Hospital and university laboratories ask us for a mid-sized machine to spin down blood and cell samples, and we have none to sell.
We need a design for an air-cooled benchtop centrifuge with a swing-bucket rotor.

1. Volume is 1,000 a year. Works cost is to stay under 2,000 euros.
2. One run takes at least sixteen 15 mL and four 50 mL capped conical tubes together. The tubes measure 17 x 120 mm with 22 mm caps, and 30 x 115 mm with 35 mm caps.
3. It reaches at least 2,800 x g at the tube tips.
4. With the lid open it fits a bench 750 mm deep under a shelf at 900 mm. Width is at most 650 mm with the mains plug in. Tubes are lifted over a rim no higher than 320 mm above the bench.
5. Mass is at most 80 kg.
6. It runs from a 230 V, 10 A socket through an IEC 60320 C14 inlet and draws at most 1,000 W.
7. It meets IEC 61010-2-020. A broken rotor part stays inside. The lid stays shut while the rotor turns, even against a 500 N pull at a front corner.
8. Staff can get samples out after a power cut.
9. It stops by itself when badly balanced.
10. The lid works with one hand, at 80 N or less, and stays up.
11. Whatever holds the tubes survives an autoclave at 121 °C for 20 minutes. Chamber and controls are wiped with 70% ethanol by gloved staff. A spill must not reach the motor.
12. The maker is a sheet-metal and machining shop. It has no furnace for solution treatment, and it will not buy large press tools.

**Design reasoning**

**How far out the tubes must swing**

At speed the tubes lie level, with their caps toward the axis. A 15 mL tube is 120 mm long, and three rows of caps are 74 mm wide. Below a tip radius of about 155 mm, neighbouring rows of caps collide before there is any metal between them. I set the tips at 180 mm. The caps then end 60 mm from the axis, which leaves room for a hub and arms. At 4,000 rpm the field is 1.118e-5 x 18 x 4,000² = 3,220 x g.

Two large buckets could hold the same load, but each would pull about twice as hard and would need a mixed rack. Four buckets let opposite pairs match: two hold nine 15 mL tubes each, and two hold three 50 mL tubes each.

**Seventeen kilonewtons on two pins**

A full bucket weighs about 0.7 kg with its centre of mass 0.14 m out. It pulls 0.7 x 419² x 0.14 = 17 kN, or 8.6 kN on each pin. The same bucket in steel would weigh about 1.15 kg empty instead of 0.41 kg, and the pull would double. So the buckets are aluminium 7075-T6, forged with 3 mm walls and then grooved. This alloy needs solution treatment and ageing, which go to a heat treater, and each bucket is checked for hardness.

The rotor cross is milled from 40 mm 7075 plate, with prongs 26 mm thick. Its pivot pins are hardened 17-4PH stainless. Each pin's head lies between prong and bucket, so spinning presses the pin home. The swung bucket reaches a radius of 192 mm, and the bowl wall stands at 202 mm. On the way up, near 67 degrees, its lower corner comes closest, at 197 mm.

**Keeping the rim low**

The obvious stack puts the whole motor below the chamber. The motor's boss ends 172 mm above the bench. A bowl floor at that height would lift everything by 58 mm and put the rim at about 340 mm, over the limit. Instead the motor rises through a 136 mm hole in the bowl floor, between the hanging buckets, and the floor lies at 114 mm. The rim seal's lip, the highest edge that a tube crosses, is then at 282.5 mm. A rubber sleeve bridges motor and bowl, so a spill stays in the bowl while the motor can still sway.

The rotor sits directly on a dry cone, 1 in 5 on the diameter. That slope sticks once friction exceeds 0.1, so the nut has to release it as well: unscrewed, its flange rises against the hub cap and draws the rotor off. A 5 mm cross pin keys the hub to the shaft.

**Living with imbalance**

Three rubber buffers carry motor and rotor. Together they give 240 N/mm sideways under about 14 kg, so the first critical speed is near √(240,000 / 14) = 131 rad/s, or 1,250 rpm. The rotor passes it on the way up. The rocking mode shifts as the rotor spins up, so its distance from running speed must be measured. An accelerometer on the motor flange stops the drive when the shaking grows.

**Holding a broken part**

A loose bucket carries 0.5 x 0.7 x 59² = 1.2 kJ. A cross that splits would throw two buckets at once, so the ring must be worked out for that too. Cabinet walls of 8 mm steel could face it, but they would bring the machine to about 78 kg and would still need openings for air, switch and inlet. A separate 8 mm steel ring close round the bowl weighs about 16 kg with its legs. It has no openings at the height of the buckets, and the housing can stay at 2 mm.

**A lid that cannot be pulled open**

A single central hook would let a front corner lift, so two hooks stand 368 mm apart, joined by a tie bar. A gear motor turns an eccentric that ends at dead centre when locked. A pull on the lid cannot turn it back, and it needs no current to hold. A solenoid would need current or a separate catch.

The 500 N pull at a front corner puts about 690 N on the nearer hook: 500 x 550/492 for the lever to the hinge, then x 451/368 for the offset. The hook sees 40 MPa at its neck and the strike about 56 MPa in its lower web. While the rotor's magnets pass a Hall sensor, a gate on the power board leaves the lock motor without supply. After a power cut, an 8 mm hexagon key through a plugged hole in the fascia turns the eccentric.

**One gas spring, and what it costs us**

Two springs would lift the lid evenly. The cost target decides for one, of 300 N. Open at 68 degrees, it works at a 72 mm lever and gives 21.5 N·m. The lid's weight takes about 7.6 N·m of that, which leaves some 26 N at the front edge to hold it up. The price is a lid that sits higher on the spring's side before locking, so the hooks have ramps that draw the strikes down.

**Air, controls and wiping**

The rotor works as its own fan. Air enters the hollow lid at the rear, drops through a 36 mm eye at the axis and leaves by a slit in the rim seal between the hinges. A separate 80 mm fan serves the electronics, so air from the chamber is not led over them. The nine keys and the display lie under one unbroken polyester film, which leaves no gaps between keys for ethanol.

**Making a thousand a year**

Base, housing, panels, bulkhead and lock levers are laser-cut, and folded where needed. This asks for one thickness per piece and holes clear of the bends. The bowl is 1 mm stainless 304. Drawing it would take a large press tool; spinning needs only a former and generous corners, here 25 mm inside.

Lid shell and fascia are flame-retardant ABS, injection-moulded with draft and cored bosses. Their moulds are a large outlay, accepted because the bosses and lips come with the shot. The tube racks are moulded in polypropylene, which stands the autoclave. Seals, sleeve and feet are moulded rubber.

Bought parts include the motor, gear motor, gas spring, buffers, fan, inverter module, breaker, filtered inlet, switches, display, warning label and fasteners.

**Order of assembly**

Guard ring and feet go on the base, then the bulkhead with its finished lock. Buffers, bowl posts and mains parts follow, then the motor on its flange and the power board. The housing drops over them. Bowl, sleeve and rim seal go in from above, then the rotor. The lid is fitted with the hooks turned open by the key. Fascia and back panel close the cabinet.

**Check against the brief**

1. Cost: not costed. Parts, labour and the moulds' share must be summed against 2,000 euros before release. The single gas spring, spun bowl and laser-cut sheet serve it.
2. Tubes: met, eighteen of 15 mL and six of 50 mL, for sixteen and four.
3. Field: met, 3,220 x g at the tip nearest the axis, for 2,800.
4. Space: met. About 640 mm deep and 796 mm high with the lid open, 589 mm wide with the plug, rim at 282.5 mm, within 750, 900, 650 and 320 mm.
5. Mass: met, 68 kg of 80.
6. Supply: C14 inlet fitted. The 900 W is a rating, not a sum: with 750 W at the shaft, 1,000 W leaves 250 W for losses, fan and controls. These must be added up.
7. Safety standard: to be tested. No burst test has been made on the ring. Hook and strike have margin for the 500 N pull, at 40 and 56 MPa against yields of 355 and about 210 MPa, but the lid's moulded bosses and plate must be pulled too.
8. Power cut: the key lets staff get samples out, but its guard is not settled. Nothing blocks the key while the rotor coasts, so staff must first see through the lid's window that it has stopped. A look is a weak guard, and the lid must stay shut while the rotor turns, so this stays open: the key needs a bar that holds until the rotor stands, or the buyer must say whether tool, window and label are enough. The display is dark in a power cut, so the warning is printed: a yellow polyester label, 80 x 25 mm, beside the key's plug says to look first and to open only when the rotor stands still.
9. Imbalance: sensor fitted; its trip level is to be tested.
10. Lid: it stays up. Closing starts at 26 N; the last push onto the seal is to be tested against the 80 N.
11. Cleaning: materials chosen for it; autoclave cycles, ethanol on the ABS air guide and fascia, and the tightness of the sleeve and of the shaft's exit from the motor are to be tested.
12. Shop limits: met. The buckets' heat treatment is sent out, and no large press tool is needed.

Two tight places remain. The guard ring passes 2 mm from the bulkhead, so its roundness matters. The buffer studs end 4 mm above the bench.

design.py (build123d, millimetres) builds the pieces and their assembly, and ends with product, the parts list, where each made piece names the folder of its shop programs. Its other words: bodies: what moves as one, the first standing still; joins: how the copies of a body hold; joints: a tree, each at 0 in the pose drawn; after: joints that move first; stops: copies that meet at the end of a range; loops: pins that close a linkage; followers: pushed along until they touch; springs: their two ends; cables: drawn only; order: each copy with the way it comes from, and how far; show: about six seconds of the product at work; along: threaded on before the wire is fixed; bends: pressed aside as the other moves; yearly: how many are made in a year; spec: the ratings, loads, sizes and flows of such a product; turn: leaves its place by turning; harnesses: wires and cables with their ends, holds and runs, cut to length. Part 1 of 3:

FILE: design.py
"""Air-cooled benchtop centrifuge with a four-place swing-bucket rotor. The rotor turns about z; the front is -x."""
from functools import cache
from math import atan2, cos, degrees, dist, radians, sin, tan

from build123d import *


# Cabinet
FRONT, REAR, HALF, FLOOR, DECK = -271, 265, 267.5, 20, 273
SHEET, PLATE, RETURN, BACK_T = 2, 4, 22, 1.5
BASE = FLOOR + PLATE
VENT_L, VENT_W, VENT_PITCH, VENT_Z = 56, 5, 10, 94.5
VENTS = [(x, VENT_Z + VENT_PITCH * row) for x, rows in ((-231, 17), (133, 3), (194, 3)) for row in range(rows)]
BREAKER, BREAKER_CUT = (-190.5, 55), (22, 44)
INLET, INLET_CUT = (197, 41), (27.5, 20)
FEET = [(x, y) for x in (-235, 234) for y in (-243, 243)]
FOOT_WEB, FOOT_SPACER = 6, 5
CLINCH = {4: 5.4, 6: 8.7}  # holes for self-clinching nuts
PANEL_SCREWS, TONGUE_SCREWS = ([(FRONT + 10, side * y) for side in (-1, 1)] for y in (110, 200))
BACK_SCREWS = [(side * y, z) for y, z in ((120, 259), (254, 165)) for side in (-1, 1)]
BASE_SCREWS = [(-254, 48), (254, 48)]
FRONT_WINDOWS = [((-150, 179), (160, 118)), ((90, 138), (280, 192))]
FAN, FAN_T, FAN_BORE, FAN_X, FAN_Z = 80, 25, 76, REAR - SHEET - PLATE, 76
FAN_HOLES = [p.position for p in GridLocations(71.5, 71.5, 2, 2)]  # 80 mm fan
FAN_SCREWS = [p + (0, FAN_Z) for p in FAN_HOLES]
PAINT_ROOM = 0.2

# Mains switch: a sprung plunger in the rocker's stem rides over the contact blade. Depths count from the rocker's axle
ROCK, ROCKER_SUNK, ROCKER_HALF, ROCKER_UNDER, STEM_D, STEM_L = 7, 2, 16, 2, 7, 16
BLADE, BLADE_T, BLADE_RAMP, BLADE_SLOPE, BLADE_CREST = (8, 14), 0.8, 5, 20, 18
PLUNGER_D, PLUNGER_L, SPRING_D, SPRING_WIRE, SPRING_FREE = 4, 8, 3.7, 0.5, 16
ROCKER_STOP = ROCKER_HALF * sin(radians(ROCK)) + ROCKER_UNDER * cos(radians(ROCK))
BLADE_RISE = BLADE_RAMP * tan(radians(BLADE_SLOPE))
BLADE_SEAT = BLADE_CREST + BLADE_RISE + BLADE_T
PLUNGER_NOSE = (BLADE_CREST * cos(radians(BLADE_SLOPE)) - PLUNGER_D / 2) / cos(radians(BLADE_SLOPE + ROCK))
PLUNGER_BACK = PLUNGER_NOSE + PLUNGER_D / 2 - PLUNGER_L

# Fascia and keypad
SLOPE, BROW, CHIN, KNEE, CONSOLE_L, WALL = 27, -298, -290, 162, 93, 3
FASCIA_SEAM = FRONT - 0.5
SIN, COS = sin(radians(SLOPE)), cos(radians(SLOPE))
FASCIA_STUDS, KEYHOLE = [(y, 255) for y in (-248, 0, 248)], 8
KEYPAD = Plane((BROW - 45 * SIN, -145.5, DECK - 45 * COS), x_dir=(0, -1, 0), z_dir=(-COS, 0, SIN))
KEYPAD_SIZE, KEYPAD_BEVEL, KEYPAD_SUNK, FOIL_T, PILLOW = (195, 68), 30, 0.4, 0.28, 0.4
FOIL = (KEYPAD_SIZE[0] - 1.8, KEYPAD_SIZE[1] - 1.8, 1.6)
KEY_D, START_D, KEY_FLANGE, KEY_BOARD_Z = 13, 20, -WALL - 0.4, -11
BLUE_KEYS = [(-81.5, 17), (-25, -18), (0, -18), (25, -18)]
PALE_KEYS = [(76.5, 17), (56, 17), (56, -1.5)]
STANDBY_KEY, START_KEY = (-81.5, -21), (76.5, -19)
KEYS = [START_KEY, *PALE_KEYS, *BLUE_KEYS, STANDBY_KEY]
WINDOW, WINDOW_SIZE = (-2.5, 7.5), (78, 11.5)
KEY_BOARD, KEY_BOSSES = (184, 60), [(-81.5, -2), (-12.5, -24), (40, -18), (74, 1), (0, 24)]

# Lid
LID_RIM, LID_UNDER, LID_REAR, LID_HALF, LID_WALL = 279, 281, 252, 266.5, 3.5
LID_SEAM = LID_UNDER + SHEET
LID_FRONT, LID_MID, LID_RAKE, CROWN, CROWN_R, COVE = -292, 326, 2.4, 339, 238, 60
GLASS_D, EYE_D, GUIDE_T = 32, 36, 2.5
CORNER_SCREWS = [(x, y) for x in (-250, 222) for y in (-238, 238)]
GUIDE_SCREWS = [(125, 0), (0, 125), (-125, 0), (0, -125)]
HINGE_X, HINGE_Z, HINGES, LID_OPEN = 258, 288, (-180, 180), 68
FORK_W, FORK_BAR, LEAF_W, LEAF_T, LEAF_L = 50, 20, 25, 10, 470
FORK_BORE, LEAF_BORE, FORK_SLOT = 5.98, 6.1, (LEAF_W + 0.6, 12)
HEEL_ANGLE, HEEL_CHAMFER = LID_OPEN + 4, 4
HEEL = (FORK_SLOT[1] - LEAF_T / 2) / sin(radians(HEEL_ANGLE))
BRACKET_T, BRACKET_W, BRACKET_STUDS, BRACKET_EYE = 6, 40, [(-12, 37.5), (12, 37.5)], 31
STRUT_Y, STRUT_TOP, STRUT_FOOT = 220, (174, LID_SEAM + LEAF_T + BRACKET_T - BRACKET_EYE), (92, BASE + BRACKET_EYE)
STRUT_WAY, STRUT_SLOT = (STRUT_TOP[0], STRUT_Y - 2), (52, 26)
FORK_SCREWS, LEAF_STUDS = [(-8.5, -19), (-8.5, 19)], [*[STRUT_TOP[0] - HINGE_X + x for x, _ in BRACKET_STUDS], -28, -220, -340, -460]
STRUT_L = dist(STRUT_TOP, STRUT_FOOT)
STRUT_STROKE = ((Vector(STRUT_TOP) - (HINGE_X, HINGE_Z)).rotate(Axis.Z, -LID_OPEN) + (HINGE_X, HINGE_Z) - STRUT_FOOT).length - STRUT_L

# Lid lock: an eccentric, at dead centre when locked, swings two tied hooks
WALL_X, HOOKS, HOOK_Z, HOOK_REACH, TIE_ARM, LINK_ARM = -232, (-184, 184), 215, 37, 30, 48
STRIKE_X, STRIKE_Z, BEZEL = WALL_X - PLATE / 2, 245, (42, 20)
STRIKE_T, STRIKE_W, STRIKE_STUDS = 3, 28, [(-7, 18), (7, 18)]
HOOK_T, END_PLAY, EYE, OVERTRAVEL = 5, 0.15, 8.1, 1.5
NOSE_L, NOSE_RISE, HOOK_SHOULDER, ROD_SHOULDER = 12, 6, HOOK_T + 1, PLATE + 1
RELEASE, THROW, JOURNAL, JOURNAL_L = (-18, 53), 7, 28, 9
LABEL, LABEL_T, LABEL_ASIDE = (80, 25), 0.2, 51  # beside the release plug
LINK_END = (HOOKS[1], HOOK_Z - LINK_ARM)
LINK_L = dist(RELEASE, LINK_END) - THROW
LINK_ANGLE = degrees(atan2(LINK_END[1] - RELEASE[1], LINK_END[0] - RELEASE[0]))
GEAR_SCREWS, WALL_SCREWS = [(-36, 0), (36, 0)], [(WALL_X + 22, y) for y in (-195, -90, 90, 195)]

# Chamber and drive
BOWL_R, BOWL_T, BOWL_FLOOR, BOWL_TOP, BOWL_CORNER, BOWL_HOLE, DECK_HOLE = 202, 1, 114, 269, 25, 68, 208
SEAL_SEAT, AIR_SLIT = DECK - 0.6, (160, 5)
GUARD_R, GUARD_T, GUARD_Z, GUARD_LEG, GUARD_GAP = 218, 8, (105, 269), 16, 0.2
POSTS = [p.position for p in PolarLocations(145, 3)]
BUFFERS, BUFFER_D, BUFFER_H, BUFFER_STUD = [p.position for p in PolarLocations(105, 3)], 40, 20, 20
FLANGE_Z, FLANGE_T, MOTOR_R, FIN_R, MOTOR_TOP, BOSS_R, BOSS_H = BASE + BUFFER_H, 10, 60, 70, 160, 26, 12
MOTOR_Z, SLEEVE_NECK = FLANGE_Z + FLANGE_T, BOSS_R - 0.5
MOTOR_SCREWS = [p.position for p in PolarLocations(45, 4, 45)]
SENSOR, SENSOR_SCREWS = (0, -82), [(-13, 0), (13, 0)]
CONE_Z, CONE_R, TAPER, STUD_L = 174, 14, 0.1, 13  # 1 in 5 on the diameter
SHAFT_D, SHAFT_SEAT, DOG_D, DOG_L, DOG_Z = 14, 26, 5, 36, 194

# Rotor: 180 mm to the tubes' tips
PIVOT_R, PIVOT_Z, CROSS_H, CROSS_TIP, FORK_GAP, PRONG, ARM_W = 114, 203, 40, 134, 56, 26, 18
CROSS_Z, NUT_SEAT, NUT_ROOM, ARM_HOLE, PIN_D, PIN_HEAD, PIN_PLAY = PIVOT_Z - CROSS_H / 2, 24, 32, 96, 18, 22, 0.03
CONE_END = CROSS_Z - CONE_Z + NUT_SEAT - 2
CAP_SCREWS, CAP_T = [p.position for p in PolarLocations(22, 4, 45)], 4
NUT_FLANGE, NUT_THREAD, DOG_SLOT = 14, 16, (6, 15)
MAGNETS, MAGNET_SEAT = [Vector(22, 0).rotate(Axis.Z, turn) for turn in (60, 120, 240, 300)], (6.1, 3.2)  # their spacing is the rotor's code
BUCKET, BUCKET_CORNER, BUCKET_RIM, BUCKET_END, BUCKET_WALL, BUCKET_FLOOR = (78, 100), 14, 24, -74, 3, -68
PAD, PAD_W, PAD_END = FORK_GAP - 0.5, 44, -30
FLARE, FLARE_Z = 4, (-16, -40)
TUBE_TIP, ADAPTER_TOP, SLEEVE, RIB = -66, -12, 2, 3
TUBE_15, TUBE_50, TUBE_DRAFT = (16.9, 120, 22, 2), (29.3, 115, 15, 3), 0.2  # diameter, length, cone, radius of the tip
TUBES_15 = [(x, y) for x in (24, 0, -24) for y in (0, -26, 26)]
TUBES_50 = [(17, 0), (-8.5, -26), (-8.5, 26)]

# Electrics
PCB, POWER_BOARD, BOARD_LIFT, FUSE = 1.6, (200, 110), 10, (79, 28.75)
POWER = Pos(-133, 0, BASE + BOARD_LIFT) * Rot(Z=-90)
POWER_HOLES = [(u, v) for u in (-94, 0, 94) for v in (-49, 49)]
MODULE, MODULE_H, MODULE_SCREWS = (-45, 19.2), 8, [(side * 39.3 / 2, 0) for side in (-1, 1)]  # SDIP-25L
SINK_L, SINK_W, SINK_H, SINK_BASE = 78, 40, 60, 8
RESISTOR, RESISTOR_SCREWS = (-10, 160), [(-17.5, -18.5), (17.5, 18.5)]
CHOKE, CHOKE_SIZE, CHOKE_SCREWS = (0, -236), (78, 40, 66), [(-45, 0), (45, 0)]
RECTIFIER, RECTIFIER_H, RECTIFIER_TABS = (-105, -235), 8, [(-9, 9), (9, 9), (-9, -9), (9, -9)]
BASE_EARTHS, HOUSING_EARTH, LUG = [(110, -215), (222, -100)], (-254, 100), 3.7
SINK_SCREWS = [(MODULE[0] + u, MODULE[1] + v) for u, v in MODULE_SCREWS]
LINK_NETS = "OPEN LOCK LID M- +12V RX TX +5V GND TACH SHAKE"
LATCH_NETS, SENSOR_NETS = "M+ M- LID GND LOCK LID OPEN GND", "+5V GND TACH ROTOR +5V COOL +5V GND SHAKE"


def at(x, y, z, way=(0, 0, 1)):
    """A place whose z axis points along way."""
    return Plane((x, y, z), z_dir=way).location


def on_wall(x, y, z, turn=0):
    """A place parallel to the bulkhead, with z toward the rear."""
    return Pos(x, y, z) * Plane.YZ.location * Rot(Z=turn)


SWITCH_T, SWITCH_SCREWS = 6.4, [(-4.75, -7.5), (4.75, -7.5)]
SWITCHES = [on_wall(WALL_X + PLATE, HOOKS[0], STRIKE_Z - 2.5),  # lid down
            on_wall(WALL_X, HOOKS[0] + 10, HOOK_Z - 50, 90) * Rot(Y=180),  # hooks in
            on_wall(WALL_X, HOOKS[0] - 30.5, HOOK_Z - 50, -90) * Rot(Y=180)]  # hooks out
STRIKES = [Pos(STRIKE_X, y - STRIKE_T / 2, LID_SEAM + STRIKE_T) * Rot(Y=180) for y in HOOKS]
BRACKETS = [Pos(STRUT_FOOT[0], STRUT_Y + 2.5 + BRACKET_T, BASE) * Rot(Z=180), Pos(STRUT_TOP[0], STRUT_Y - 2.5, STRUT_TOP[1] + BRACKET_EYE) * Rot(X=180)]
EARTHS = [*[Pos(*p, BASE) for p in BASE_EARTHS], at(REAR - SHEET, *HOUSING_EARTH, (-1, 0, 0))]


def spots(place, points):
    return [(place * Pos(*p)).position for p in points]


def outline(*corners):
    """A face through corners (x, y) or (x, y, radius)."""
    with BuildSketch() as face:
        Polygon(*[c[:2] for c in corners], align=None)
        for x, y, radius in (c for c in corners if len(c) == 3):
            fillet(face.vertices().sort_by_distance((x, y, 0))[0], radius)
    return face.sketch


def turned(*corners):
    """A body of revolution through corners (r, z) or (r, z, radius)."""
    with BuildPart() as body:
        with BuildSketch(Plane.XZ):
            add(outline(*corners))
        revolve(axis=Axis.Z)
    return body.part


def holes(points, d, depth=None, plane=Plane.XY):
    """Holes square to a plane: depth to each side of it, or right through."""
    with Locations(plane), Locations(*[tuple(p)[:2] for p in points]):
        Hole(d / 2, depth)


UP = (Align.CENTER, Align.CENTER, Align.MIN)
DOWN = (Align.CENTER, Align.CENTER, Align.MAX)


# ---------------------------------------------------------------- cabinet

def make_base():
    """Heavy plate. Its rear edge is folded up, carries the fan, and rises in two posts to the hinges"""
    front, rear, top, ledge = FRONT + 2.5, REAR - SHEET, DECK - SHEET, HINGE_X - 22
    back = Plane.YZ.offset(rear)
    with BuildPart() as base:
        with BuildSketch(Plane.XZ):
            add(outline((front, FLOOR), (rear, FLOOR, 2 * PLATE), (rear, top, 2 * PLATE), (ledge, top), (ledge, top - PLATE),
                        (rear - PLATE, top - PLATE, PLATE), (rear - PLATE, BASE, PLATE), (front, BASE)))
        extrude(amount=HALF, both=True)
        with BuildSketch(back):
            Rectangle(2 * HALF - 9, 60, align=UP[1:])
            Rectangle(FAN + 16, FAN_Z + FAN / 2 + 8, align=UP[1:])
            with Locations(*[(y, 0) for y in HINGES]):
                Rectangle(FORK_W + 6, DECK, align=UP[1:])
        extrude(amount=FRONT - REAR, mode=Mode.INTERSECT)
        holes([(0, FAN_Z)], FAN_BORE, PLATE, back)
        holes(FAN_SCREWS, 5.3, PLATE, back)
        for y in HINGES:
            holes(spots(Pos(HINGE_X, y), FORK_SCREWS), 6, PLATE, Plane.XY.offset(top))
        holes(FEET, CLINCH[6])
        holes(POSTS, 5.5)
        holes(WALL_SCREWS, 6.6)
        holes(BUFFERS, 9)
        holes(spots(BRACKETS[0], BRACKET_STUDS), 5)
        holes(spots(Pos(RESISTOR), RESISTOR_SCREWS) + spots(Pos(CHOKE), CHOKE_SCREWS) + [RECTIFIER, *BASE_EARTHS], 4)
        holes(spots(POWER, POWER_HOLES), 4.2)
        holes(PANEL_SCREWS + TONGUE_SCREWS, 5)
        holes(BASE_SCREWS, 4, PLATE, back)
    return base.part


def make_foot():
    return turned((7, 0), (21, 0, 2), (23, FLOOR), (4.1, FLOOR), (4.1, FLOOR - FOOT_WEB), (6.8, FLOOR - FOOT_WEB))


def make_housing():
    """Deck and both sides in one sheet, with a mitred return round the rear."""
    with BuildPart() as housing:
        with Locations(((FRONT + REAR) / 2, 0, FLOOR)):
            Box(REAR - FRONT, 2 * HALF, DECK - FLOOR, align=UP)
        fillet([e for e in housing.edges() if e.center().X > FRONT + 1 and e.center().Z > FLOOR + 1], 2 * SHEET)
        offset(amount=-SHEET, openings=[housing.faces().sort_by(axis)[0] for axis in (Axis.X, Axis.Z)])
        with BuildSketch(Plane.YZ.offset(REAR)):  # service opening and mitres
            Rectangle(2 * (HALF - RETURN), 2 * (DECK - RETURN))
            for side in (-1, 1):
                with Locations((side * HALF, DECK)):
                    Rectangle(4 * RETURN, 1.5, rotation=side * 45)
        extrude(amount=-2 * SHEET, mode=Mode.SUBTRACT)
        with Locations((REAR, -HALF, DECK), (REAR, HALF, DECK)):  # corner reliefs
            Box(5 * SHEET, 5 * SHEET, 5 * SHEET, mode=Mode.SUBTRACT)
        with BuildSketch(Plane.XZ):
            with Locations(*VENTS):
                SlotOverall(VENT_L, VENT_W)
        extrude(amount=HALF, both=True, mode=Mode.SUBTRACT)
        with BuildSketch(Plane.XZ):
            for place, size in ((BREAKER, BREAKER_CUT), (INLET, INLET_CUT)):
                with Locations(place):
                    Rectangle(size[0] + PAINT_ROOM, size[1] + PAINT_ROOM)
        extrude(amount=HALF, mode=Mode.SUBTRACT)
        with BuildSketch(Plane.XY.offset(DECK)):
            Circle(DECK_HOLE)
            with Locations(*[(STRIKE_X, y) for y in HOOKS]):
                RectangleRounded(*BEZEL, 5)
            with Locations(STRUT_WAY):
                RectangleRounded(*STRUT_SLOT, 11)
        extrude(amount=-SHEET, mode=Mode.SUBTRACT)
        for y in HINGES:
            holes(spots(Pos(HINGE_X, y), FORK_SCREWS), 5.5)
        for points, d in ((BACK_SCREWS, CLINCH[4]), (BASE_SCREWS, 5), ([HOUSING_EARTH], 4)):
            holes(points, d, SHEET, Plane.YZ.offset(REAR))
    return housing.part


def make_front_panel():
    """Spot-welded between the sides. The fascia's studs slide up into its keyholes, and the lock is reached through its windows"""
    half, lip, top = HALF - SHEET, 17, DECK - SHEET - 0.5
    with BuildPart() as panel:
        with Locations((FRONT + lip / 2, 0, BASE)):
            Box(lip, 2 * half, top - BASE, align=UP)
        fillet([e for e in panel.edges().group_by(Axis.X)[0] if e.center().Z < top - 1], 2 * SHEET)
        offset(amount=-SHEET, openings=[panel.faces().sort_by(axis)[-1] for axis in (Axis.X, Axis.Z)])
        with Locations(*[(FRONT, y, z) for y in (-half, half) for z in (BASE, top)]):
            Box(2 * lip, 5 * SHEET, 5 * SHEET, mode=Mode.SUBTRACT)
        face = Plane.YZ.offset(FRONT)
        holes(PANEL_SCREWS + TONGUE_SCREWS, CLINCH[4])
        with BuildSketch(face):
            for place, size in FRONT_WINDOWS:
                with Locations(place):
                    RectangleRounded(*size, 10)
            with Locations(*[(y, z - KEYHOLE) for y, z in FASCIA_STUDS]):
                Circle(5)
                SlotCenterPoint((0, KEYHOLE / 2), (0, KEYHOLE + 0.5), 6.5)
        extrude(amount=SHEET, mode=Mode.SUBTRACT)
    return panel.part


def make_back_panel():
    """Service cover"""
    with BuildPart() as panel:
        with BuildSketch():
            with Locations((0, (FLOOR + DECK - 4) / 2)):
                RectangleRounded(2 * HALF - 10, DECK - FLOOR - 6, 4)
        extrude(amount=BACK_T)
        holes(BACK_SCREWS + BASE_SCREWS, 5)
        holes(FAN_SCREWS, 11)
        with BuildSketch():
            for row in range(-4, 5):
                with Locations((0, FAN_Z + 8 * row)):
                    SlotOverall(FAN_BORE if abs(row) < 4 else VENT_L, VENT_W)
        extrude(amount=BACK_T, mode=Mode.SUBTRACT)
    return panel.part


@cache
def fascia_body():
    seam = FASCIA_SEAM
    with BuildPart() as body:
        with BuildSketch(Plane.XZ):
            add(outline((seam, DECK), (BROW - 0.5 * SIN, DECK - 0.5 * COS, 6), (BROW - CONSOLE_L * SIN, DECK - CONSOLE_L * COS, 6),
                        (CHIN, KNEE, 2), (CHIN, FLOOR + 0.3, 4.5), (seam, FLOOR)))
        extrude(amount=HALF, both=True)
        with BuildSketch():
            add(outline((seam, -HALF), (seam, HALF), (seam - 80, HALF - 1.5), (seam - 80, 1.5 - HALF)))
        extrude(amount=DECK + 1, mode=Mode.INTERSECT)
        ends = body.faces().sort_by(Axis.Y)
        fillet([e for end in (ends[0], ends[-1]) for e in end.edges() if e.center().X < seam - 1], 4)
    return body.part


def keypad_seat():
    """The countersunk opening in the console, in the keypad's own frame."""
    with BuildPart() as seat:
        with BuildSketch():
            RectangleRounded(*KEYPAD_SIZE, 2.5)
        extrude(amount=-WALL, taper=KEYPAD_BEVEL)
    return seat.part


def make_fascia():
    with BuildPart() as fascia:
        add(fascia_body())
        offset(amount=-WALL, openings=fascia.faces().sort_by(Axis.X)[-1])
        for y, z in FASCIA_STUDS:
            deep = FRONT - (CHIN if z < KNEE else BROW - (DECK - z) * SIN / COS)
            with Locations(at(FRONT, y, z, (-1, 0, 0))):
                add(turned((2.5, 0), (5, 0), (5.35, deep - 0.3), (0, deep - 0.3), (0, deep - 3.8), (2, deep - 3.8), (2.5, 9)))
        for x, y in TONGUE_SCREWS:  # forked tongues, screwed up against the base
            for high, reach in ((WALL + 1, -WALL), (WALL, 18)):
                with BuildSketch(Plane.YZ.offset(FASCIA_SEAM)), Locations((y, FLOOR - WALL)):
                    Rectangle(24, high, align=UP[1:])
                extrude(amount=reach, taper=0.6)
            with BuildSketch(), Locations((x, y)):
                add(outline((-3, -2.4, 2), (9, -2.6), (9, 2.6), (-3, 2.4, 2)))
            extrude(amount=FLOOR, mode=Mode.SUBTRACT)
        split(bisect_by=KEYPAD, keep=Keep.BOTTOM)
        with Locations(KEYPAD):
            add(keypad_seat(), mode=Mode.SUBTRACT)
        holes([RELEASE], 11, WALL, Plane.YZ.offset(CHIN))
    return fascia.part


def make_release_plug():
    """Covers the way for the emergency key."""
    return turned((0, 1.2), (7, 1.2, 0.8), (7, 0), (5.5, 0), (5.5, -WALL), (5.8, -WALL - 0.3), (5.2, -6), (4.3, -6), (4.2, 0), (0, 0))


def make_key_panel():
    """It backs the foil, and guides a plunger from each key to its switch"""
    with BuildPart() as panel:
        add(keypad_seat())
        with BuildSketch(Plane.XY.offset(-KEYPAD_SUNK)):
            RectangleRounded(*FOIL)
        extrude(amount=-WALL, mode=Mode.INTERSECT)
        holes(KEYS[1:], KEY_D + 0.4)
        holes([START_KEY], START_D + 0.4)
        with Locations(WINDOW):
            Box(*WINDOW_SIZE, 3 * WALL, mode=Mode.SUBTRACT)
        with Locations(*KEY_BOSSES):
            add(turned((1.2, KEY_BOARD_Z), (2.9, KEY_BOARD_Z), (3, -WALL), (1.1, -WALL)))
        holes(KEY_BOSSES, 2.2, 0.7, Plane.XY.offset(-WALL))
    return panel.part


def embossed(size, thick):
    """A slab below z = 0 with a pillow at each key."""
    with BuildPart() as slab:
        with BuildSketch():
            RectangleRounded(*size)
        extrude(amount=-thick)
        for place in KEYS:
            r = (START_D if place == START_KEY else KEY_D) / 2
            with Locations(place):
                Cone(r + 0.2, r - 0.8, PILLOW, align=UP)
    return slab.part


def make_key_foil():
    """One unbroken sheet over keys and display."""
    with BuildPart() as foil:
        with Locations((0, 0, FOIL_T)):
            add(embossed(FOIL, FOIL_T))
        add(embossed(FOIL, FOIL_T), mode=Mode.SUBTRACT)
    return foil.part


def make_key(d=KEY_D):
    r, z, top = d / 2, KEY_FLANGE, PILLOW - KEYPAD_SUNK
    return turned((0, top), (r - 0.9, top), (r - 0.05, top - PILLOW), (r, z), (r + 1, z), (r + 1, z - 1), (r - 1.3, z - 1), (r - 1.4, -2), (1.6, -2), (1.5, -4), (0, -4))


def make_start_key():
    return make_key(START_D)


def grommet(size, corner, mouth, mouth_corner):
    """Rubber liner for an opening in the deck: a flange above, a barb below."""
    with BuildPart() as liner:
        with BuildSketch():
            RectangleRounded(size[0] + 8, size[1] + 8, corner + 4)
        extrude(amount=2.5)
        fillet(liner.edges().group_by(Axis.Z)[-1], 1.5)
        with BuildSketch():
            RectangleRounded(*size, corner)
        extrude(amount=-SHEET)
        with BuildSketch(Plane.XY.offset(-SHEET)):
            RectangleRounded(size[0] + 1.4, size[1] + 1.4, corner + 0.7)
        extrude(amount=-2, taper=30)
        with BuildSketch():
            RectangleRounded(size[0] - 4, size[1] - 4, corner - 2)
        extrude(amount=-5, mode=Mode.SUBTRACT)
        with BuildSketch():
            RectangleRounded(*mouth, mouth_corner)
        extrude(amount=3, mode=Mode.SUBTRACT)
    return liner.part


def make_latch_bezel():
    return grommet(BEZEL, 5, (34, 7), 2)


def make_strut_grommet():
    return grommet(STRUT_SLOT, 11, (STRUT_SLOT[0] - 4, STRUT_SLOT[1] - 4), 9)


# ---------------------------------------------------------------- lid

@cache
def lid_body(wall=0):
    """A wedge that rises to the rear, with a round crown blended into it; with wall, the room inside."""
    top = Plane((-11, 0, LID_MID), x_dir=(cos(radians(LID_RAKE)), 0, sin(radians(LID_RAKE))), z_dir=(-sin(radians(LID_RAKE)), 0, cos(radians(LID_RAKE))))
    front, rear, half, high, lean = LID_FRONT + wall / COS, LID_REAR - wall, LID_HALF - wall, 70, 1.5
    with BuildPart() as crown:
        with BuildSketch(top.location * Plane.XZ.location):
            Rectangle(CROWN_R, 45, align=(Align.MIN, Align.CENTER))
            with Locations((CROWN_R, COVE - 0.1)):
                Circle(COVE + wall, mode=Mode.SUBTRACT)
        revolve(axis=Axis(top.origin, top.z_dir))
        split(bisect_by=Plane.XY.offset(CROWN - wall), keep=Keep.BOTTOM)
        fillet(crown.faces().filter_by(GeomType.PLANE).sort_by(Axis.Z)[-1].edges(), 7 - wall)
    with BuildPart() as body:
        with BuildSketch(Plane.XZ):
            add(outline((front, LID_SEAM), (rear, LID_SEAM), (rear - lean, LID_SEAM + high), (front + high * SIN / COS, LID_SEAM + high)))
        extrude(amount=HALF, both=True)
        with BuildSketch(Plane.YZ):
            add(outline((-half, LID_SEAM), (half, LID_SEAM), (half - lean, LID_SEAM + high), (lean - half, LID_SEAM + high)))
        extrude(amount=-BROW, both=True, mode=Mode.INTERSECT)
        split(bisect_by=top.offset(-wall), keep=Keep.BOTTOM)
        fillet([e for e in body.edges() if e.center().Z > LID_SEAM + 1], 5 - wall)
        add(crown.part)
    return body.part


def make_lid_shell():
    with BuildPart() as shell:
        add(lid_body())
        add(lid_body(LID_WALL), mode=Mode.SUBTRACT)
        for inset, taper, mode in ((0.1, 25, Mode.ADD), (3.2, -1, Mode.SUBTRACT)):  # bevelled lip round the lid plate
            with BuildSketch(Plane(((LID_FRONT + LID_REAR) / 2, 0, LID_SEAM))):
                RectangleRounded(LID_REAR - LID_FRONT - 2 * inset, 2 * (LID_HALF - inset), 6 - inset)
            extrude(amount=LID_RIM - LID_SEAM, taper=taper, mode=mode)
        for x, y in CORNER_SCREWS + GUIDE_SCREWS:  # cored bosses for brass inserts
            roof = max(p.Z for p, _ in lid_body(LID_WALL).find_intersection_points(Axis((x, y, 0), (0, 0, 1))))
            with Locations((x, y)):
                add(turned((2.5, LID_SEAM), (5, LID_SEAM), (5.5, roof + 1), (0, roof + 1), (0, roof - 0.5), (2.05, roof - 0.5), (2.5, LID_SEAM + 9)))
        holes([(0, 0)], GLASS_D)
        with Locations(*[(LID_REAR, y, HINGE_Z + 6) for y in HINGES]):
            Box(12, FORK_W + 6, 20, align=DOWN, mode=Mode.SUBTRACT)
    return shell.part


def make_lid_plate():
    front, rear = LID_FRONT + 5, LID_REAR - 4.5
    with BuildPart() as plate:
        with BuildSketch():
            with Locations(((front + rear) / 2, 0)):
                RectangleRounded(rear - front, 2 * LID_HALF - 9, 3)
            Circle(EYE_D / 2, mode=Mode.SUBTRACT)
            with Locations((226, -85)):  # air intake, through the hollow lid to the eye
                RectangleRounded(14, 120, 4, mode=Mode.SUBTRACT)
            with Locations(*[(HINGE_X, y) for y in HINGES]):
                RectangleRounded(34, FORK_W + 6, 2, mode=Mode.SUBTRACT)
            with Locations(*[(STRIKE_X, y + STRIKE_T / 2) for y in HOOKS]):
                Rectangle(STRIKE_W + 1, 2 * STRIKE_T + 1, mode=Mode.SUBTRACT)
            with Locations((STRUT_TOP[0], BRACKETS[1].position.Y - BRACKET_T / 2)):
                Rectangle(BRACKET_W + 2, BRACKET_T + 2, mode=Mode.SUBTRACT)
            for x, y in CORNER_SCREWS:  # slots let the shell shrink and swell about the eye
                with Locations((x, y)):
                    SlotOverall(7, 4.8, rotation=degrees(atan2(y, x)), mode=Mode.SUBTRACT)
        extrude(amount=SHEET)
        holes(GUIDE_SCREWS, 5.5)
        holes([s for p in STRIKES for s in spots(p, STRIKE_STUDS)], 4)
        holes([(HINGE_X + x, y) for y in HINGES for x in LEAF_STUDS], 5)
    return plate.part


def make_air_guide():
    """The dish with a ring bead under the lid."""
    with BuildPart() as guide:
        add(turned((EYE_D / 2, 0), (EYE_D / 2, -GUIDE_T), (152, -GUIDE_T, 10), (177, -14, 6), (184, 0), (181.2, 0), (175.9, -10.7, 3.5), (152.5, 0, 12.5)))
        holes(GUIDE_SCREWS, 4.5)
    return guide.part


def make_sight_glass():
    r = GLASS_D / 2
    return turned((0, 2), (14, 2), (15, 3.5), (20, 3.5, 1), (20.1, 0), (r - 0.1, 0), (r - 0.1, -3), (r - 0.4, -5), (r - 2, -5), (r - 2.1, 0), (0, 0))


def make_hinge_fork():
    """About the hinge's axis, which runs along y."""
    with BuildPart() as fork:
        with Locations((6 - FORK_BAR / 2, 0, DECK - HINGE_Z)):
            Box(FORK_BAR, FORK_W, FORK_BAR, align=UP)
        with Locations((0, 0, LEAF_T / 2)):
            Box(2 * FORK_BAR, *FORK_SLOT, align=DOWN, mode=Mode.SUBTRACT)
        holes([(0, 0)], FORK_BORE, plane=Plane.XZ)
        holes(FORK_SCREWS, 5)
    return fork.part


def make_hinge_leaf():
    """It runs on inside the lid as a beam. Its heel would meet the fork only if the gas spring were off"""
    half = LEAF_T / 2
    knee, tip = [(HEEL + z / tan(radians(HEEL_ANGLE)), z) for z in (HEEL_CHAMFER - half, half)]
    with BuildPart() as leaf:
        with BuildSketch(Plane.XZ):
            add(outline((-LEAF_L, -half), (knee[0] - HEEL_CHAMFER, -half), knee, tip, (-LEAF_L, half)))
        extrude(amount=LEAF_W / 2, both=True)
        holes([(0, 0)], LEAF_BORE, plane=Plane.XZ)
        holes([(x, 0) for x in LEAF_STUDS], 5.5)
    return leaf.part


def angle(t, bend, wide, foot, reach, corner, studs, d):
    """A bent tab: its foot lies on z = 0 and its leg stands at y = 0."""
    with BuildPart() as tab:
        with BuildSketch(Plane.YZ):
            add(outline((0, 0, bend + t), (foot, 0), (foot, t), (t, t, bend), (t, reach), (0, reach)))
        extrude(amount=wide / 2, both=True)
        fillet(tab.edges().filter_by(Axis.Y).group_by(Axis.Z)[-1], corner)
        holes(studs, d)
    return tab.part


def make_strike():
    top = LID_SEAM + STRIKE_T
    with BuildPart() as strike:
        add(angle(STRIKE_T, 3, STRIKE_W, 26, top - STRIKE_Z, 3, STRIKE_STUDS, 4.5))
        with BuildSketch(Plane.XZ):
            with Locations((0, top - HOOK_Z - HOOK_REACH - 8)):
                RectangleRounded(16, 16, 3)
        extrude(amount=-STRIKE_T, mode=Mode.SUBTRACT)
    return strike.part


def make_strut_bracket():
    with BuildPart() as bracket:
        add(angle(BRACKET_T, 10, BRACKET_W, 50, BRACKET_EYE + 10, 19, BRACKET_STUDS, 5.5))
        holes([(0, BRACKET_EYE)], 6, plane=Plane.XZ)
    return bracket.part


# ---------------------------------------------------------------- lid lock

def make_bulkhead():
    """Its top edge stops the strikes before the lid switch bottoms."""
    back, top = WALL_X + PLATE, STRIKE_Z - OVERTRAVEL
    face = Plane.YZ.offset(WALL_X)
    with BuildPart() as wall:
        with BuildSketch(Plane.XZ):
            add(outline((WALL_X, BASE, 2 * PLATE), (WALL_X + 32, BASE), (WALL_X + 32, BASE + PLATE), (back, BASE + PLATE, PLATE), (back, top), (WALL_X, top)))
        extrude(amount=226, both=True)
        with BuildSketch(face):
            with Locations(*[(y - 9, HOOK_Z - 37) for y in HOOKS]):  # room for the nuts on the hooks' tails
                RectangleRounded(36, 36, 4)
            with Locations((-125, 95)):  # cables and cooling air
                RectangleRounded(110, 80, 12)
        extrude(amount=PLATE, mode=Mode.SUBTRACT)
        holes([(y, HOOK_Z) for y in HOOKS], 6, PLATE, face)
        holes(WALL_SCREWS, CLINCH[6])
        holes([RELEASE], 12, PLATE, face)
        holes(spots(Pos(RELEASE), GEAR_SCREWS), 4, PLATE, face)
        holes([(s.Y, s.Z) for p in SWITCHES for s in spots(p, SWITCH_SCREWS)], 2, PLATE, face)
    return wall.part


def make_hook():
    """The ramp under its nose catches the lid, which the gas spring holds higher on its side, and draws it onto the seal's lip. Its tail lies on the bulkhead through all of its swing."""
    nose, tail, back = HOOK_REACH, -LINK_ARM - 14, 26
    with BuildPart() as hook:
        with BuildSketch():
            add(outline((-8, tail, 7.5), (8, tail, 7.5), (8, -20, 10), (back, 0, 10), (back, nose + 13, 12), (-NOSE_L, nose + 13, 5), (-NOSE_L, nose + NOSE_RISE, 1),
                        (-2, nose), (6, nose, 3), (6, 14, 4), (-12, 8, 8), (-8, -20, 10)))
        extrude(amount=HOOK_T)
        holes([(0, 0)], EYE)
        holes([(0, -TIE_ARM), (0, -LINK_ARM)], 6)
    return hook.part


def bar(length, boss, bore):
    """A flat rod with an eye at each end."""
    with BuildPart() as rod:
        with BuildSketch():
            SlotCenterPoint((length / 2, 0), (length, 0), 16)
            Circle(boss / 2)
        extrude(amount=PLATE)
        holes([(0, 0)], bore)
        holes([(length, 0)], EYE)
    return rod.part


def make_tie_bar():
    return bar(HOOKS[1] - HOOKS[0], 16, EYE)


def make_link():
    return bar(LINK_L, JOURNAL + 12, JOURNAL)


def make_eccentric():
    """The gear motor's hexagon enters one end of the hole, an 8 mm emergency key the other."""
    r = JOURNAL / 2 - 0.1
    with BuildPart() as disc:
        with Locations((THROW, 0)):
            add(turned((0, 0), (0, -19.5), (17, -19.5), (17, -JOURNAL_L), (r, -JOURNAL_L), (r, -0.5), (r - 0.5, 0)))
        with BuildSketch():
            RegularPolygon(4.03, 6, major_radius=False, rotation=30)
        extrude(amount=-20, mode=Mode.SUBTRACT)
        holes([(0, -11.5)], 3, 4, Plane.YZ.offset(-7))
    return disc.part


# ---------------------------------------------------------------- chamber and drive

def make_guard_ring():
    """Rolled burst shield on four legs, seam-welded at the rear"""
    inner, outer = GUARD_R, GUARD_R + GUARD_T
    with BuildPart() as ring:
        for start, span, low, high in [(GUARD_GAP / 2, 360 - GUARD_GAP, *GUARD_Z), *[(a - GUARD_LEG / 2, GUARD_LEG, BASE, GUARD_Z[0]) for a in range(45, 360, 90)]]:
            with BuildSketch(Plane.XZ.rotated((0, 0, start))):
                add(outline((inner, low), (outer, low), (outer, high), (inner, high)))
            revolve(axis=Axis.Z, revolution_arc=span)
    return ring.part


def make_bowl():
    t, r = BOWL_T, BOWL_R
    with BuildPart() as bowl:
        add(turned((BOWL_HOLE, BOWL_FLOOR), (r + t, BOWL_FLOOR, BOWL_CORNER + t), (r + t, BOWL_TOP), (r, BOWL_TOP),
                   (r, BOWL_FLOOR + t, BOWL_CORNER), (BOWL_HOLE, BOWL_FLOOR + t)))
        holes(POSTS, 5.5)
    return bowl.part


def seal_ring():
    grip, hole, under, top, tip, lip = BOWL_R + 0.5, DECK_HOLE, DECK - SHEET, LID_UNDER - 2.5, LID_UNDER + 1.5, BOWL_R - 2.4
    return turned((BOWL_R - 2.2, 260), (grip - 1, 260), (grip, 262), (grip, SEAL_SEAT), (hole - 3.5, SEAL_SEAT), (hole - 3.3, under - 4), (hole - 1, under - 4),
                  (hole + 2, under), (hole, under), (hole, SEAL_SEAT), (hole + 7, SEAL_SEAT), (hole + 6, top, 3),
                  (lip + 2.4, top), (lip - 7.6, tip), (lip - 8, tip - 0.7), (lip, top))


def make_rim_seal():
    """Buttoned into the deck, with a skirt that hangs inside the bowl at any height of it. The lid bends its lip down."""
    with BuildPart() as seal:
        add(seal_ring())
        with Locations((0, 0, LID_UNDER - AIR_SLIT[1])):  # the chamber's air leaves over the deck, between the hinges
            Box(REAR, AIR_SLIT[0], 10, align=Align.MIN, mode=Mode.SUBTRACT)
    return seal.part


def make_motor_sleeve():
    """Stretched over the motor's top; its thin skirt keeps spills in the bowl and lets the motor sway"""
    r, top, low, hole = MOTOR_R, MOTOR_TOP, BOWL_FLOOR, BOWL_HOLE
    return turned((SLEEVE_NECK, top), (r - 1.3, top), (r - 1.3, top - 10), (hole - 2, low + 3), (hole - 2, low - 3), (hole - 0.5, low - 3), (hole + 1.2, low + 0.2),
                  (hole + 0.4, low + 0.2), (hole + 0.4, low + 0.8), (hole + 6, low + 0.8), (hole + 5, low + 3), (hole - 0.7, low + 3), (r + 2.2, top - 16),
                  (r + 2, top + 2, 2), (BOSS_R + 2, top + 2, 1), (BOSS_R + 2, top + 7), (SLEEVE_NECK, top + 7))


def make_motor_flange():
    """Joins the motor to its three buffers"""
    with BuildPart() as flange:
        with BuildSketch():
            Circle(MOTOR_R + 4)
            for p in BUFFERS:
                SlotCenterPoint(p / 2, p, BUFFER_D)
            with Locations(SENSOR):
                RectangleRounded(42, 36, 5)
                Rectangle(42, 36, align=UP[1:])
        extrude(amount=FLANGE_T)
        holes(BUFFERS, 9)
        holes(MOTOR_SCREWS, 6.6)
        holes([(0, 0)], 60)
        holes(spots(Pos(SENSOR), SENSOR_SCREWS), 3)
    return flange.part


def make_drive_cone():
    """A dry cone and an M10 stud. It sits on the end of the motor's shaft; a pin through both stands out as the rotor's dog"""
    seat, wide, end = CROSS_Z - CONE_Z, CONE_R + 3 * TAPER, CONE_END
    with BuildPart() as cone:
        add(turned((SHAFT_D / 2, 0), (wide, 0), (wide, seat - 3), (CONE_R - (end - seat) * TAPER, end), (3.9, end), (3.9, end + 3), (5, end + 3),
                   (5, end + STUD_L - 1), (4, end + STUD_L), (0, end + STUD_L), (0, SHAFT_SEAT), (SHAFT_D / 2, SHAFT_SEAT)))
        holes([(0, DOG_Z - CONE_Z)], DOG_D - 0.02, plane=Plane.YZ)
    return cone.part


# ---------------------------------------------------------------- rotor

def cross_outline():
    back, root = FORK_GAP + PRONG, ARM_W * sin(radians(45))
    half = [(FORK_GAP + root, FORK_GAP, 40), (CROSS_TIP, FORK_GAP, 3), (CROSS_TIP, back, 8)]
    quarter = [*[(x, -y, r) for x, y, r in half[::-1]], (root, 0, 49), *half, (back, back, 30)]
    return outline(*[(*tuple(Vector(x, y).rotate(Axis.Z, turn))[:2], r) for turn in range(0, 360, 90) for x, y, r in quarter])


def make_rotor_cross():
    with BuildPart() as cross:
        extrude(cross_outline(), amount=CROSS_H)
        Cone(CONE_R, CONE_R - NUT_SEAT * TAPER, NUT_SEAT, align=UP, mode=Mode.SUBTRACT)
        with BuildSketch():  # the dog stays in this slot until the nut is off its stud
            SlotCenterToCenter(DOG_L, DOG_SLOT[0])
        extrude(amount=DOG_SLOT[1], mode=Mode.SUBTRACT)
        holes(MAGNETS, *MAGNET_SEAT)
        top = Plane.XY.offset(CROSS_H)
        holes([(0, 0)], NUT_ROOM, CROSS_H - NUT_SEAT, top)
        holes(CAP_SCREWS, 3, 8, top)
        holes(CAP_SCREWS, 2.5, 10, top)
        holes([p.position for p in PolarLocations(ARM_HOLE, 4, 45)], 8)
        for turn in range(0, 360, 90):
            holes([(PIVOT_R, CROSS_H / 2)], PIN_D, FORK_GAP + PRONG + 2, Plane.XZ.rotated((0, 0, turn)))
    return cross.part


def make_pivot_pin():
    """Slid into a prong up to its head, which carries the bucket. Spinning presses it home"""
    r, head, tip = (PIN_D - PIN_PLAY) / 2, PIN_HEAD / 2 - 0.1, BUCKET[1] / 2 + 0.3 - FORK_GAP
    return turned((0, tip), (head, tip), (head, 0), (r, 0), (r, PRONG - 1.5), (r - 0.5, PRONG), (0, PRONG))


def make_rotor_nut():
    """A 13 mm socket key turns it. Undone, its flange rises against the hub cap and draws the rotor off the cone."""
    with BuildPart() as nut:
        add(turned((5, 0), (15, 0), (15, NUT_FLANGE), (9, NUT_FLANGE), (9, 21), (0, 21), (0, 20), (4.25, 20), (4.25, NUT_THREAD), (5, NUT_THREAD)))
        with BuildSketch(Plane.XY.offset(21)):
            RegularPolygon(6.5, 6, major_radius=False)
        extrude(amount=8)
    return nut.part


def make_hub_cap():
    with BuildPart() as cap:
        Cylinder(28, CAP_T, align=UP)
        holes([(0, 0)], 19)
        holes(CAP_SCREWS, 3.4)
    return cap.part


def cup(inset, floor, corner):
    """The bucket's drafted body, or with inset the room in it."""
    with BuildPart() as body:
        with BuildSketch(Plane.XY.offset(BUCKET_RIM)):
            RectangleRounded(BUCKET[0] - 2 * inset, BUCKET[1] - 2 * inset, BUCKET_CORNER - inset)
        extrude(amount=floor - BUCKET_RIM, taper=1)
        fillet(body.edges().group_by(Axis.Z)[0], corner)
    return body.part


def bucket_forging():
    with BuildPart() as blank:
        with BuildSketch(Plane.XY.offset(BUCKET_RIM)):
            RectangleRounded(PAD_W, 2 * PAD + 4, 3)
        extrude(amount=PAD_END - BUCKET_RIM, taper=1.1)
        fillet(blank.edges().group_by(Axis.Z)[0], 1.5)
        add(cup(0, BUCKET_END, 10))
        fillet([e for e in blank.edges(Select.NEW) if e.center().Z < BUCKET_RIM - 1], 5)
        add(cup(BUCKET_WALL, BUCKET_FLOOR, 7), mode=Mode.SUBTRACT)
    return blank.part


def make_bucket():
    """About its pivot axis, y. Each side pad has a groove, flared below, whose closed end hangs on a pin."""
    r = PIN_HEAD / 2
    with BuildPart() as bucket:
        add(bucket_forging())
        Box(2 * PAD, 2 * PAD, -3 * BUCKET_END, mode=Mode.INTERSECT)
        for side in (-1, 1):
            with BuildSketch(Plane.XZ.offset(side * BUCKET[1] / 2)):
                SlotCenterPoint((0, FLARE_Z[0] / 2), (0, 0), PIN_HEAD)
                add(outline((-r, FLARE_Z[0]), (-r - FLARE, FLARE_Z[1]), (r + FLARE, FLARE_Z[1]), (r, FLARE_Z[0])))
            extrude(amount=side * 10, mode=Mode.SUBTRACT)
    return bucket.part


def adapter(places, bore, sizes, tab_x=0):
    """A deck with two lifting tabs, on wells whose cones carry the tubes' ends; a grid of ribs leads the load to the bucket's floor"""
    d, _, cone, tip = sizes
    r, under = bore / 2, ADAPTER_TOP - 2.5
    low = r - (ADAPTER_TOP - TUBE_TIP - cone) * tan(radians(0.5))
    cone *= (low - tip) / (d / 2 - TUBE_DRAFT - tip)
    with BuildPart() as rack:
        with Locations((0, 0, under)):
            Box(*BUCKET, ADAPTER_TOP - under, align=UP)
        for plane, rows in zip((Plane.XZ, Plane.YZ), zip(*places)):
            with BuildSketch(plane):
                with Locations(*[(row, (under + BUCKET_FLOOR) / 2) for row in set(rows)]):
                    Trapezoid(RIB, under - BUCKET_FLOOR, 89.5, rotation=180)
            extrude(amount=BUCKET[1] / 2, both=True)
        with Locations(*places):
            add(turned((0, BUCKET_FLOOR), (2 * tip + 1, BUCKET_FLOOR), (low + SLEEVE, TUBE_TIP + cone - 2), (r + SLEEVE + 0.1, under), (0, under)))
            add(turned((0, TUBE_TIP), (tip, TUBE_TIP), (low, TUBE_TIP + cone), (r, ADAPTER_TOP - 0.7), (r + 0.7, ADAPTER_TOP), (0, ADAPTER_TOP)), mode=Mode.SUBTRACT)
        add(cup(BUCKET_WALL + 0.7, BUCKET_FLOOR, 7), mode=Mode.INTERSECT)
        with BuildSketch(Plane.XY.offset(ADAPTER_TOP)):
            with Locations((tab_x, -43.5), (tab_x, 43.5)):
                RectangleRounded(14, 3, 1)
        extrude(amount=BUCKET_RIM + 10 - ADAPTER_TOP, taper=0.6)
    return rack.part


def make_adapter_15():
    return adapter(TUBES_15, 17.5, TUBE_15)  # tube 15 hole


def make_adapter_50():
    return adapter(TUBES_50, 30.8, TUBE_50, TUBES_50[0][0])  # tube 50 hole


# ---------------------------------------------------------------- electrics

def board(size, screws, pegs=()):
    with BuildPart() as card:
        with BuildSketch():
            Rectangle(*size)
        extrude(amount=PCB)
        holes(screws, 3.2)
        if pegs:
            holes(pegs, 2.7)
    return card.part


def make_power_board():
    return board(POWER_BOARD, POWER_HOLES + SINK_SCREWS, [FUSE])


def make_control_board():
    return board(KEY_BOARD, KEY_BOSSES)


def make_heat_sink():
    with BuildPart() as sink:
        with BuildSketch(Plane.XZ):
            Rectangle(SINK_L, SINK_BASE, align=UP[1:])
            with GridLocations((SINK_L - 3) / 6, 1, 7, 1):
                Trapezoid(3, SINK_H, 89.5, align=UP[1:])
        extrude(amount=SINK_W / 2, both=True)
        holes(MODULE_SCREWS, 3, SINK_BASE)
    return sink.part

# ---------------------------------------------------------------- bought parts

HEADS = {"ISO7380": {3: (5.7, 1.65), 4: (7.6, 2.2), 5: (9.5, 2.75), 6: (10.5, 3.3)}, "ISO4762": {2: (3.8, 2), 6: (10, 6)}, "TAPPING": {2.9: (5.5, 2.4), 4.8: (9.1, 4)}}


@cache
def screw(standard, d, length):
    wide, high = HEADS[standard][d]
    with BuildPart() as bolt:
        add(turned((0, -length), (d / 2, -length), (d / 2, 0), (wide / 2, 0), (wide / 2, high, high * (0.1 if standard == "ISO4762" else 0.7)), (0, high)))
        with BuildSketch(Plane.XY.offset(high)):
            RegularPolygon(0.36 * d, 6)
        extrude(amount=-high / 2, mode=Mode.SUBTRACT)
    return bolt.part


def tube(bore, d, low, high):
    return turned((bore / 2, low), (d / 2, low), (d / 2, high), (bore / 2, high))


def hexagon(flats, high, bore=0):
    with BuildPart() as nut:
        with BuildSketch():
            RegularPolygon(flats / 2, 6, major_radius=False)
        extrude(amount=high)
        if bore:
            Hole(bore / 2)
    return nut.part


@cache
def lock_nut(d):
    flats, high, top = {4: (7, 3.2, 5), 5: (8, 4.7, 6.2), 8: (13, 6.8, 9.2)}[d]
    return hexagon(flats, high, d) + tube(d, flats - 0.6, high, top)


@cache
def clinch_nut(d):
    wide, high = {4: (7.9, 2), 6: (11, 4)}[d]
    return tube(d, CLINCH[d], -0.9, 0) + tube(d, wide, 0, high)


@cache
def shoulder_screw(d, long):
    """DIN 923"""
    (shank, wide, high, threaded), neck = {4: (5.5, 8.5, 2.4, 6), 6: (8, 13, 3.1, 9)}[d], long + END_PLAY
    with BuildPart() as bolt:
        add(turned((0, -threaded), (d / 2, -threaded), (d / 2, 0), (shank / 2, 0), (shank / 2, neck), (wide / 2, neck), (wide / 2, neck + high, 1), (0, neck + high)))
        with Locations((0, 0, neck + high)):
            Box(wide + 1, d / 4, high, mode=Mode.SUBTRACT)
    return bolt.part


def make_bowl_post():
    with BuildPart() as post:
        add(hexagon(10, BOWL_FLOOR - BASE))
        for z in (0, BOWL_FLOOR - BASE):
            holes([(0, 0)], 5, 12, Plane.XY.offset(z))
    return post.part


def make_buffer():
    r, top = BUFFER_D / 2, BUFFER_H + BUFFER_STUD
    return turned((0, -BUFFER_STUD), (4, -BUFFER_STUD), (4, 0), (r, 0), (r, BUFFER_H), (4, BUFFER_H), (4, top), (0, top))


def make_motor():
    """Finned below the bowl. A Hall sensor in its boss reads the rotor's magnets."""
    high, bore = MOTOR_TOP - MOTOR_Z, SHAFT_D / 2 + 0.05
    with BuildPart() as motor:
        add(turned((0, 0), (MOTOR_R, 0), (MOTOR_R, high, 1), (BOSS_R, high), (BOSS_R, high + BOSS_H), (bore, high + BOSS_H), (bore, 10), (0, 10)))
        for z in range(10, 53, 6):
            add(tube(2 * MOTOR_R - 1, 2 * FIN_R, z, z + 2))
        with Locations((0, 0, 35)):
            Box(18, 2 * FIN_R + 2, 18)
        holes(MOTOR_SCREWS, 6, 14)
    return motor.part


def make_motor_shaft():
    r, top = SHAFT_D / 2 - 0.01, CONE_Z + SHAFT_SEAT - MOTOR_Z
    with BuildPart() as shaft:
        add(turned((0, 10), (r, 10), (r, top - 1), (r - 1, top), (0, top)))
        holes([(0, DOG_Z - MOTOR_Z)], DOG_D + 0.1, plane=Plane.YZ)
    return shaft.part


def make_fan():
    """Frame, hub and blades as one"""
    with BuildPart() as fan:
        with BuildSketch():
            RectangleRounded(FAN, FAN, 4)
            Circle(FAN_BORE / 2, mode=Mode.SUBTRACT)
            Circle(16)
        extrude(amount=FAN_T)
        with Locations((0, 0, FAN_T / 2)), PolarLocations(26.5, 7):
            Box(24, 22, 1.2, rotation=(45, 0, 0))
        holes(FAN_HOLES, 4.3)
    return fan.part


def make_rectifier():
    with BuildPart() as bridge:
        Box(28.5, 28.5, RECTIFIER_H, align=UP)
        holes([(0, 0)], 5)
        with Locations(*[(x, y, RECTIFIER_H) for x, y in RECTIFIER_TABS]):
            Box(0.8, 6.3, 12, align=UP)
    return bridge.part


def unit(size, plate, screws, d):
    """A bought box on a mounting plate."""
    with BuildPart() as box:
        Box(*size, align=UP)
        Box(*plate, align=UP)
        holes(screws, d)
    return box.part


def make_gear_motor():
    with BuildPart() as motor:
        add(unit((58, 40, 16), (84, 14, 2), GEAR_SCREWS, 4.5))
        with Locations((-12, 0)):
            Cylinder(14, 36, align=UP)
        holes([(0, 0)], 10.1, 12)
    return motor.part


def make_gear_shaft():
    with BuildPart() as shaft:
        Cylinder(5, 12, align=UP)
        with Locations(Pos(Z=-18) * Rot(Z=30)):
            add(hexagon(8, 18))
    return shaft.part


def make_limit_switch():
    with BuildPart() as switch:
        with Locations((0, -5)):
            Box(20, 10, SWITCH_T, align=UP)
        holes(SWITCH_SCREWS, 2.3)
        holes([(0, SWITCH_T / 2)], 2.6, 7, Plane.XZ)
    return switch.part


def make_key_switch():
    with BuildPart() as switch:
        Box(6, 6, 3.5, align=UP)
        holes([(0, 0)], 3.6, 1.8, Plane.XY.offset(3.5))
    return switch.part


def strut_eye():
    with BuildPart() as eye:
        with BuildSketch(Plane.XZ):
            Circle(7.5)
            Rectangle(6, 24, align=UP[1:])
            Circle(EYE / 2, mode=Mode.SUBTRACT)
        extrude(amount=2, both=True)
    return eye.part


def make_strut_cylinder():
    with BuildPart() as cylinder:
        add(strut_eye())
        add(turned((0, 24), (7.5, 24, 2), (7.5, 175), (3.05, 175), (3.05, 163), (6.5, 163), (6.5, 30), (0, 30)))
    return cylinder.part


def make_strut_rod():
    piston = STRUT_L - 163 + STRUT_STROKE
    with BuildPart() as rod:
        add(strut_eye())
        add(turned((0, 24), (3, 24), (3, piston), (6.45, piston), (6.45, piston + 8), (0, piston + 8)))
    return rod.part


def snap_in(cut, bezel, deep):
    """The case of a panel unit, with a barb at each end behind the sheet."""
    half, catch = cut[1] / 2, -SHEET - PAINT_ROOM
    with BuildPart() as case:
        Box(*bezel, align=UP)
        Box(cut[0] - 0.1, cut[1] - 0.1, deep, align=DOWN)
        with BuildSketch(Plane.YZ):
            add(outline((-half - 0.7, catch), (1 - half, -10), (half - 1, -10), (half + 0.7, catch)))
        extrude(amount=4, both=True)
    return case.part


BREAKER_TABS, INLET_TABS = [(x, y) for y in (-12, 12) for x in (-5.5, 5.5)], [(-9, 0), (0, 0), (9, 0)]


def make_breaker():
    with BuildPart() as breaker:
        add(snap_in(BREAKER_CUT, (25, 48, 1), 32))
        Box(16, 34, 2 * (ROCKER_SUNK + ROCKER_STOP), mode=Mode.SUBTRACT)  # its floor stops the rocker both ways
        Box(*BLADE, ROCKER_SUNK + BLADE_SEAT, align=DOWN, mode=Mode.SUBTRACT)
        holes([(0, -ROCKER_SUNK)], 3.1, 10, Plane.YZ)
        with Locations(*[(x, y, -32) for x, y in BREAKER_TABS]):
            Box(0.8, 6.3, 8, align=DOWN)
    return breaker.part


def make_rocker():
    with BuildPart() as rocker:
        with BuildSketch(Plane.YZ):
            add(outline((-ROCKER_HALF, -ROCKER_UNDER), (ROCKER_HALF, -ROCKER_UNDER), (15.5, 6, 0.8), (0, 5, 40), (-15.5, 6, 0.8)))
        extrude(amount=7.75, both=True)
        Cylinder(1.5, 19.8, rotation=(0, 90, 0))
        Cylinder(STEM_D / 2, STEM_L, align=DOWN)
        Cylinder(PLUNGER_D / 2 + 0.05, STEM_L, align=DOWN, mode=Mode.SUBTRACT)
    return rocker.part


def make_rocker_plunger():
    r = PLUNGER_D / 2
    with BuildPart() as plunger:
        Cylinder(r, PLUNGER_L - r, align=UP)
        Sphere(r, arc_size2=0, align=DOWN)
    return plunger.part


def make_contact_blade():
    half, run, t = BLADE[1] / 2, BLADE_RAMP, BLADE_T
    with BuildPart() as blade:
        with BuildSketch(Plane.YZ):
            add(outline((-half, 0), (-run, 0), (0, BLADE_RISE), (run, 0), (half, 0), (half, t), (run, t), (0, BLADE_RISE + t, 1), (-run, t), (-half, t)))
        extrude(amount=BLADE[0] / 2, both=True)
    return blade.part


def coupler(play):
    """The outline of IEC 60320 C13 and C14."""
    w, h = 11.5 + play, 7.75 + play
    return outline((-w, -h, 2), (w, -h, 2), (w, h - 5), (w - 5, h), (5 - w, h), (-w, h - 5))


INLET_PINS = [(-7, -2, -17), (7, -2, -17), (0, 2, -17)]  # IEC 60320 C14
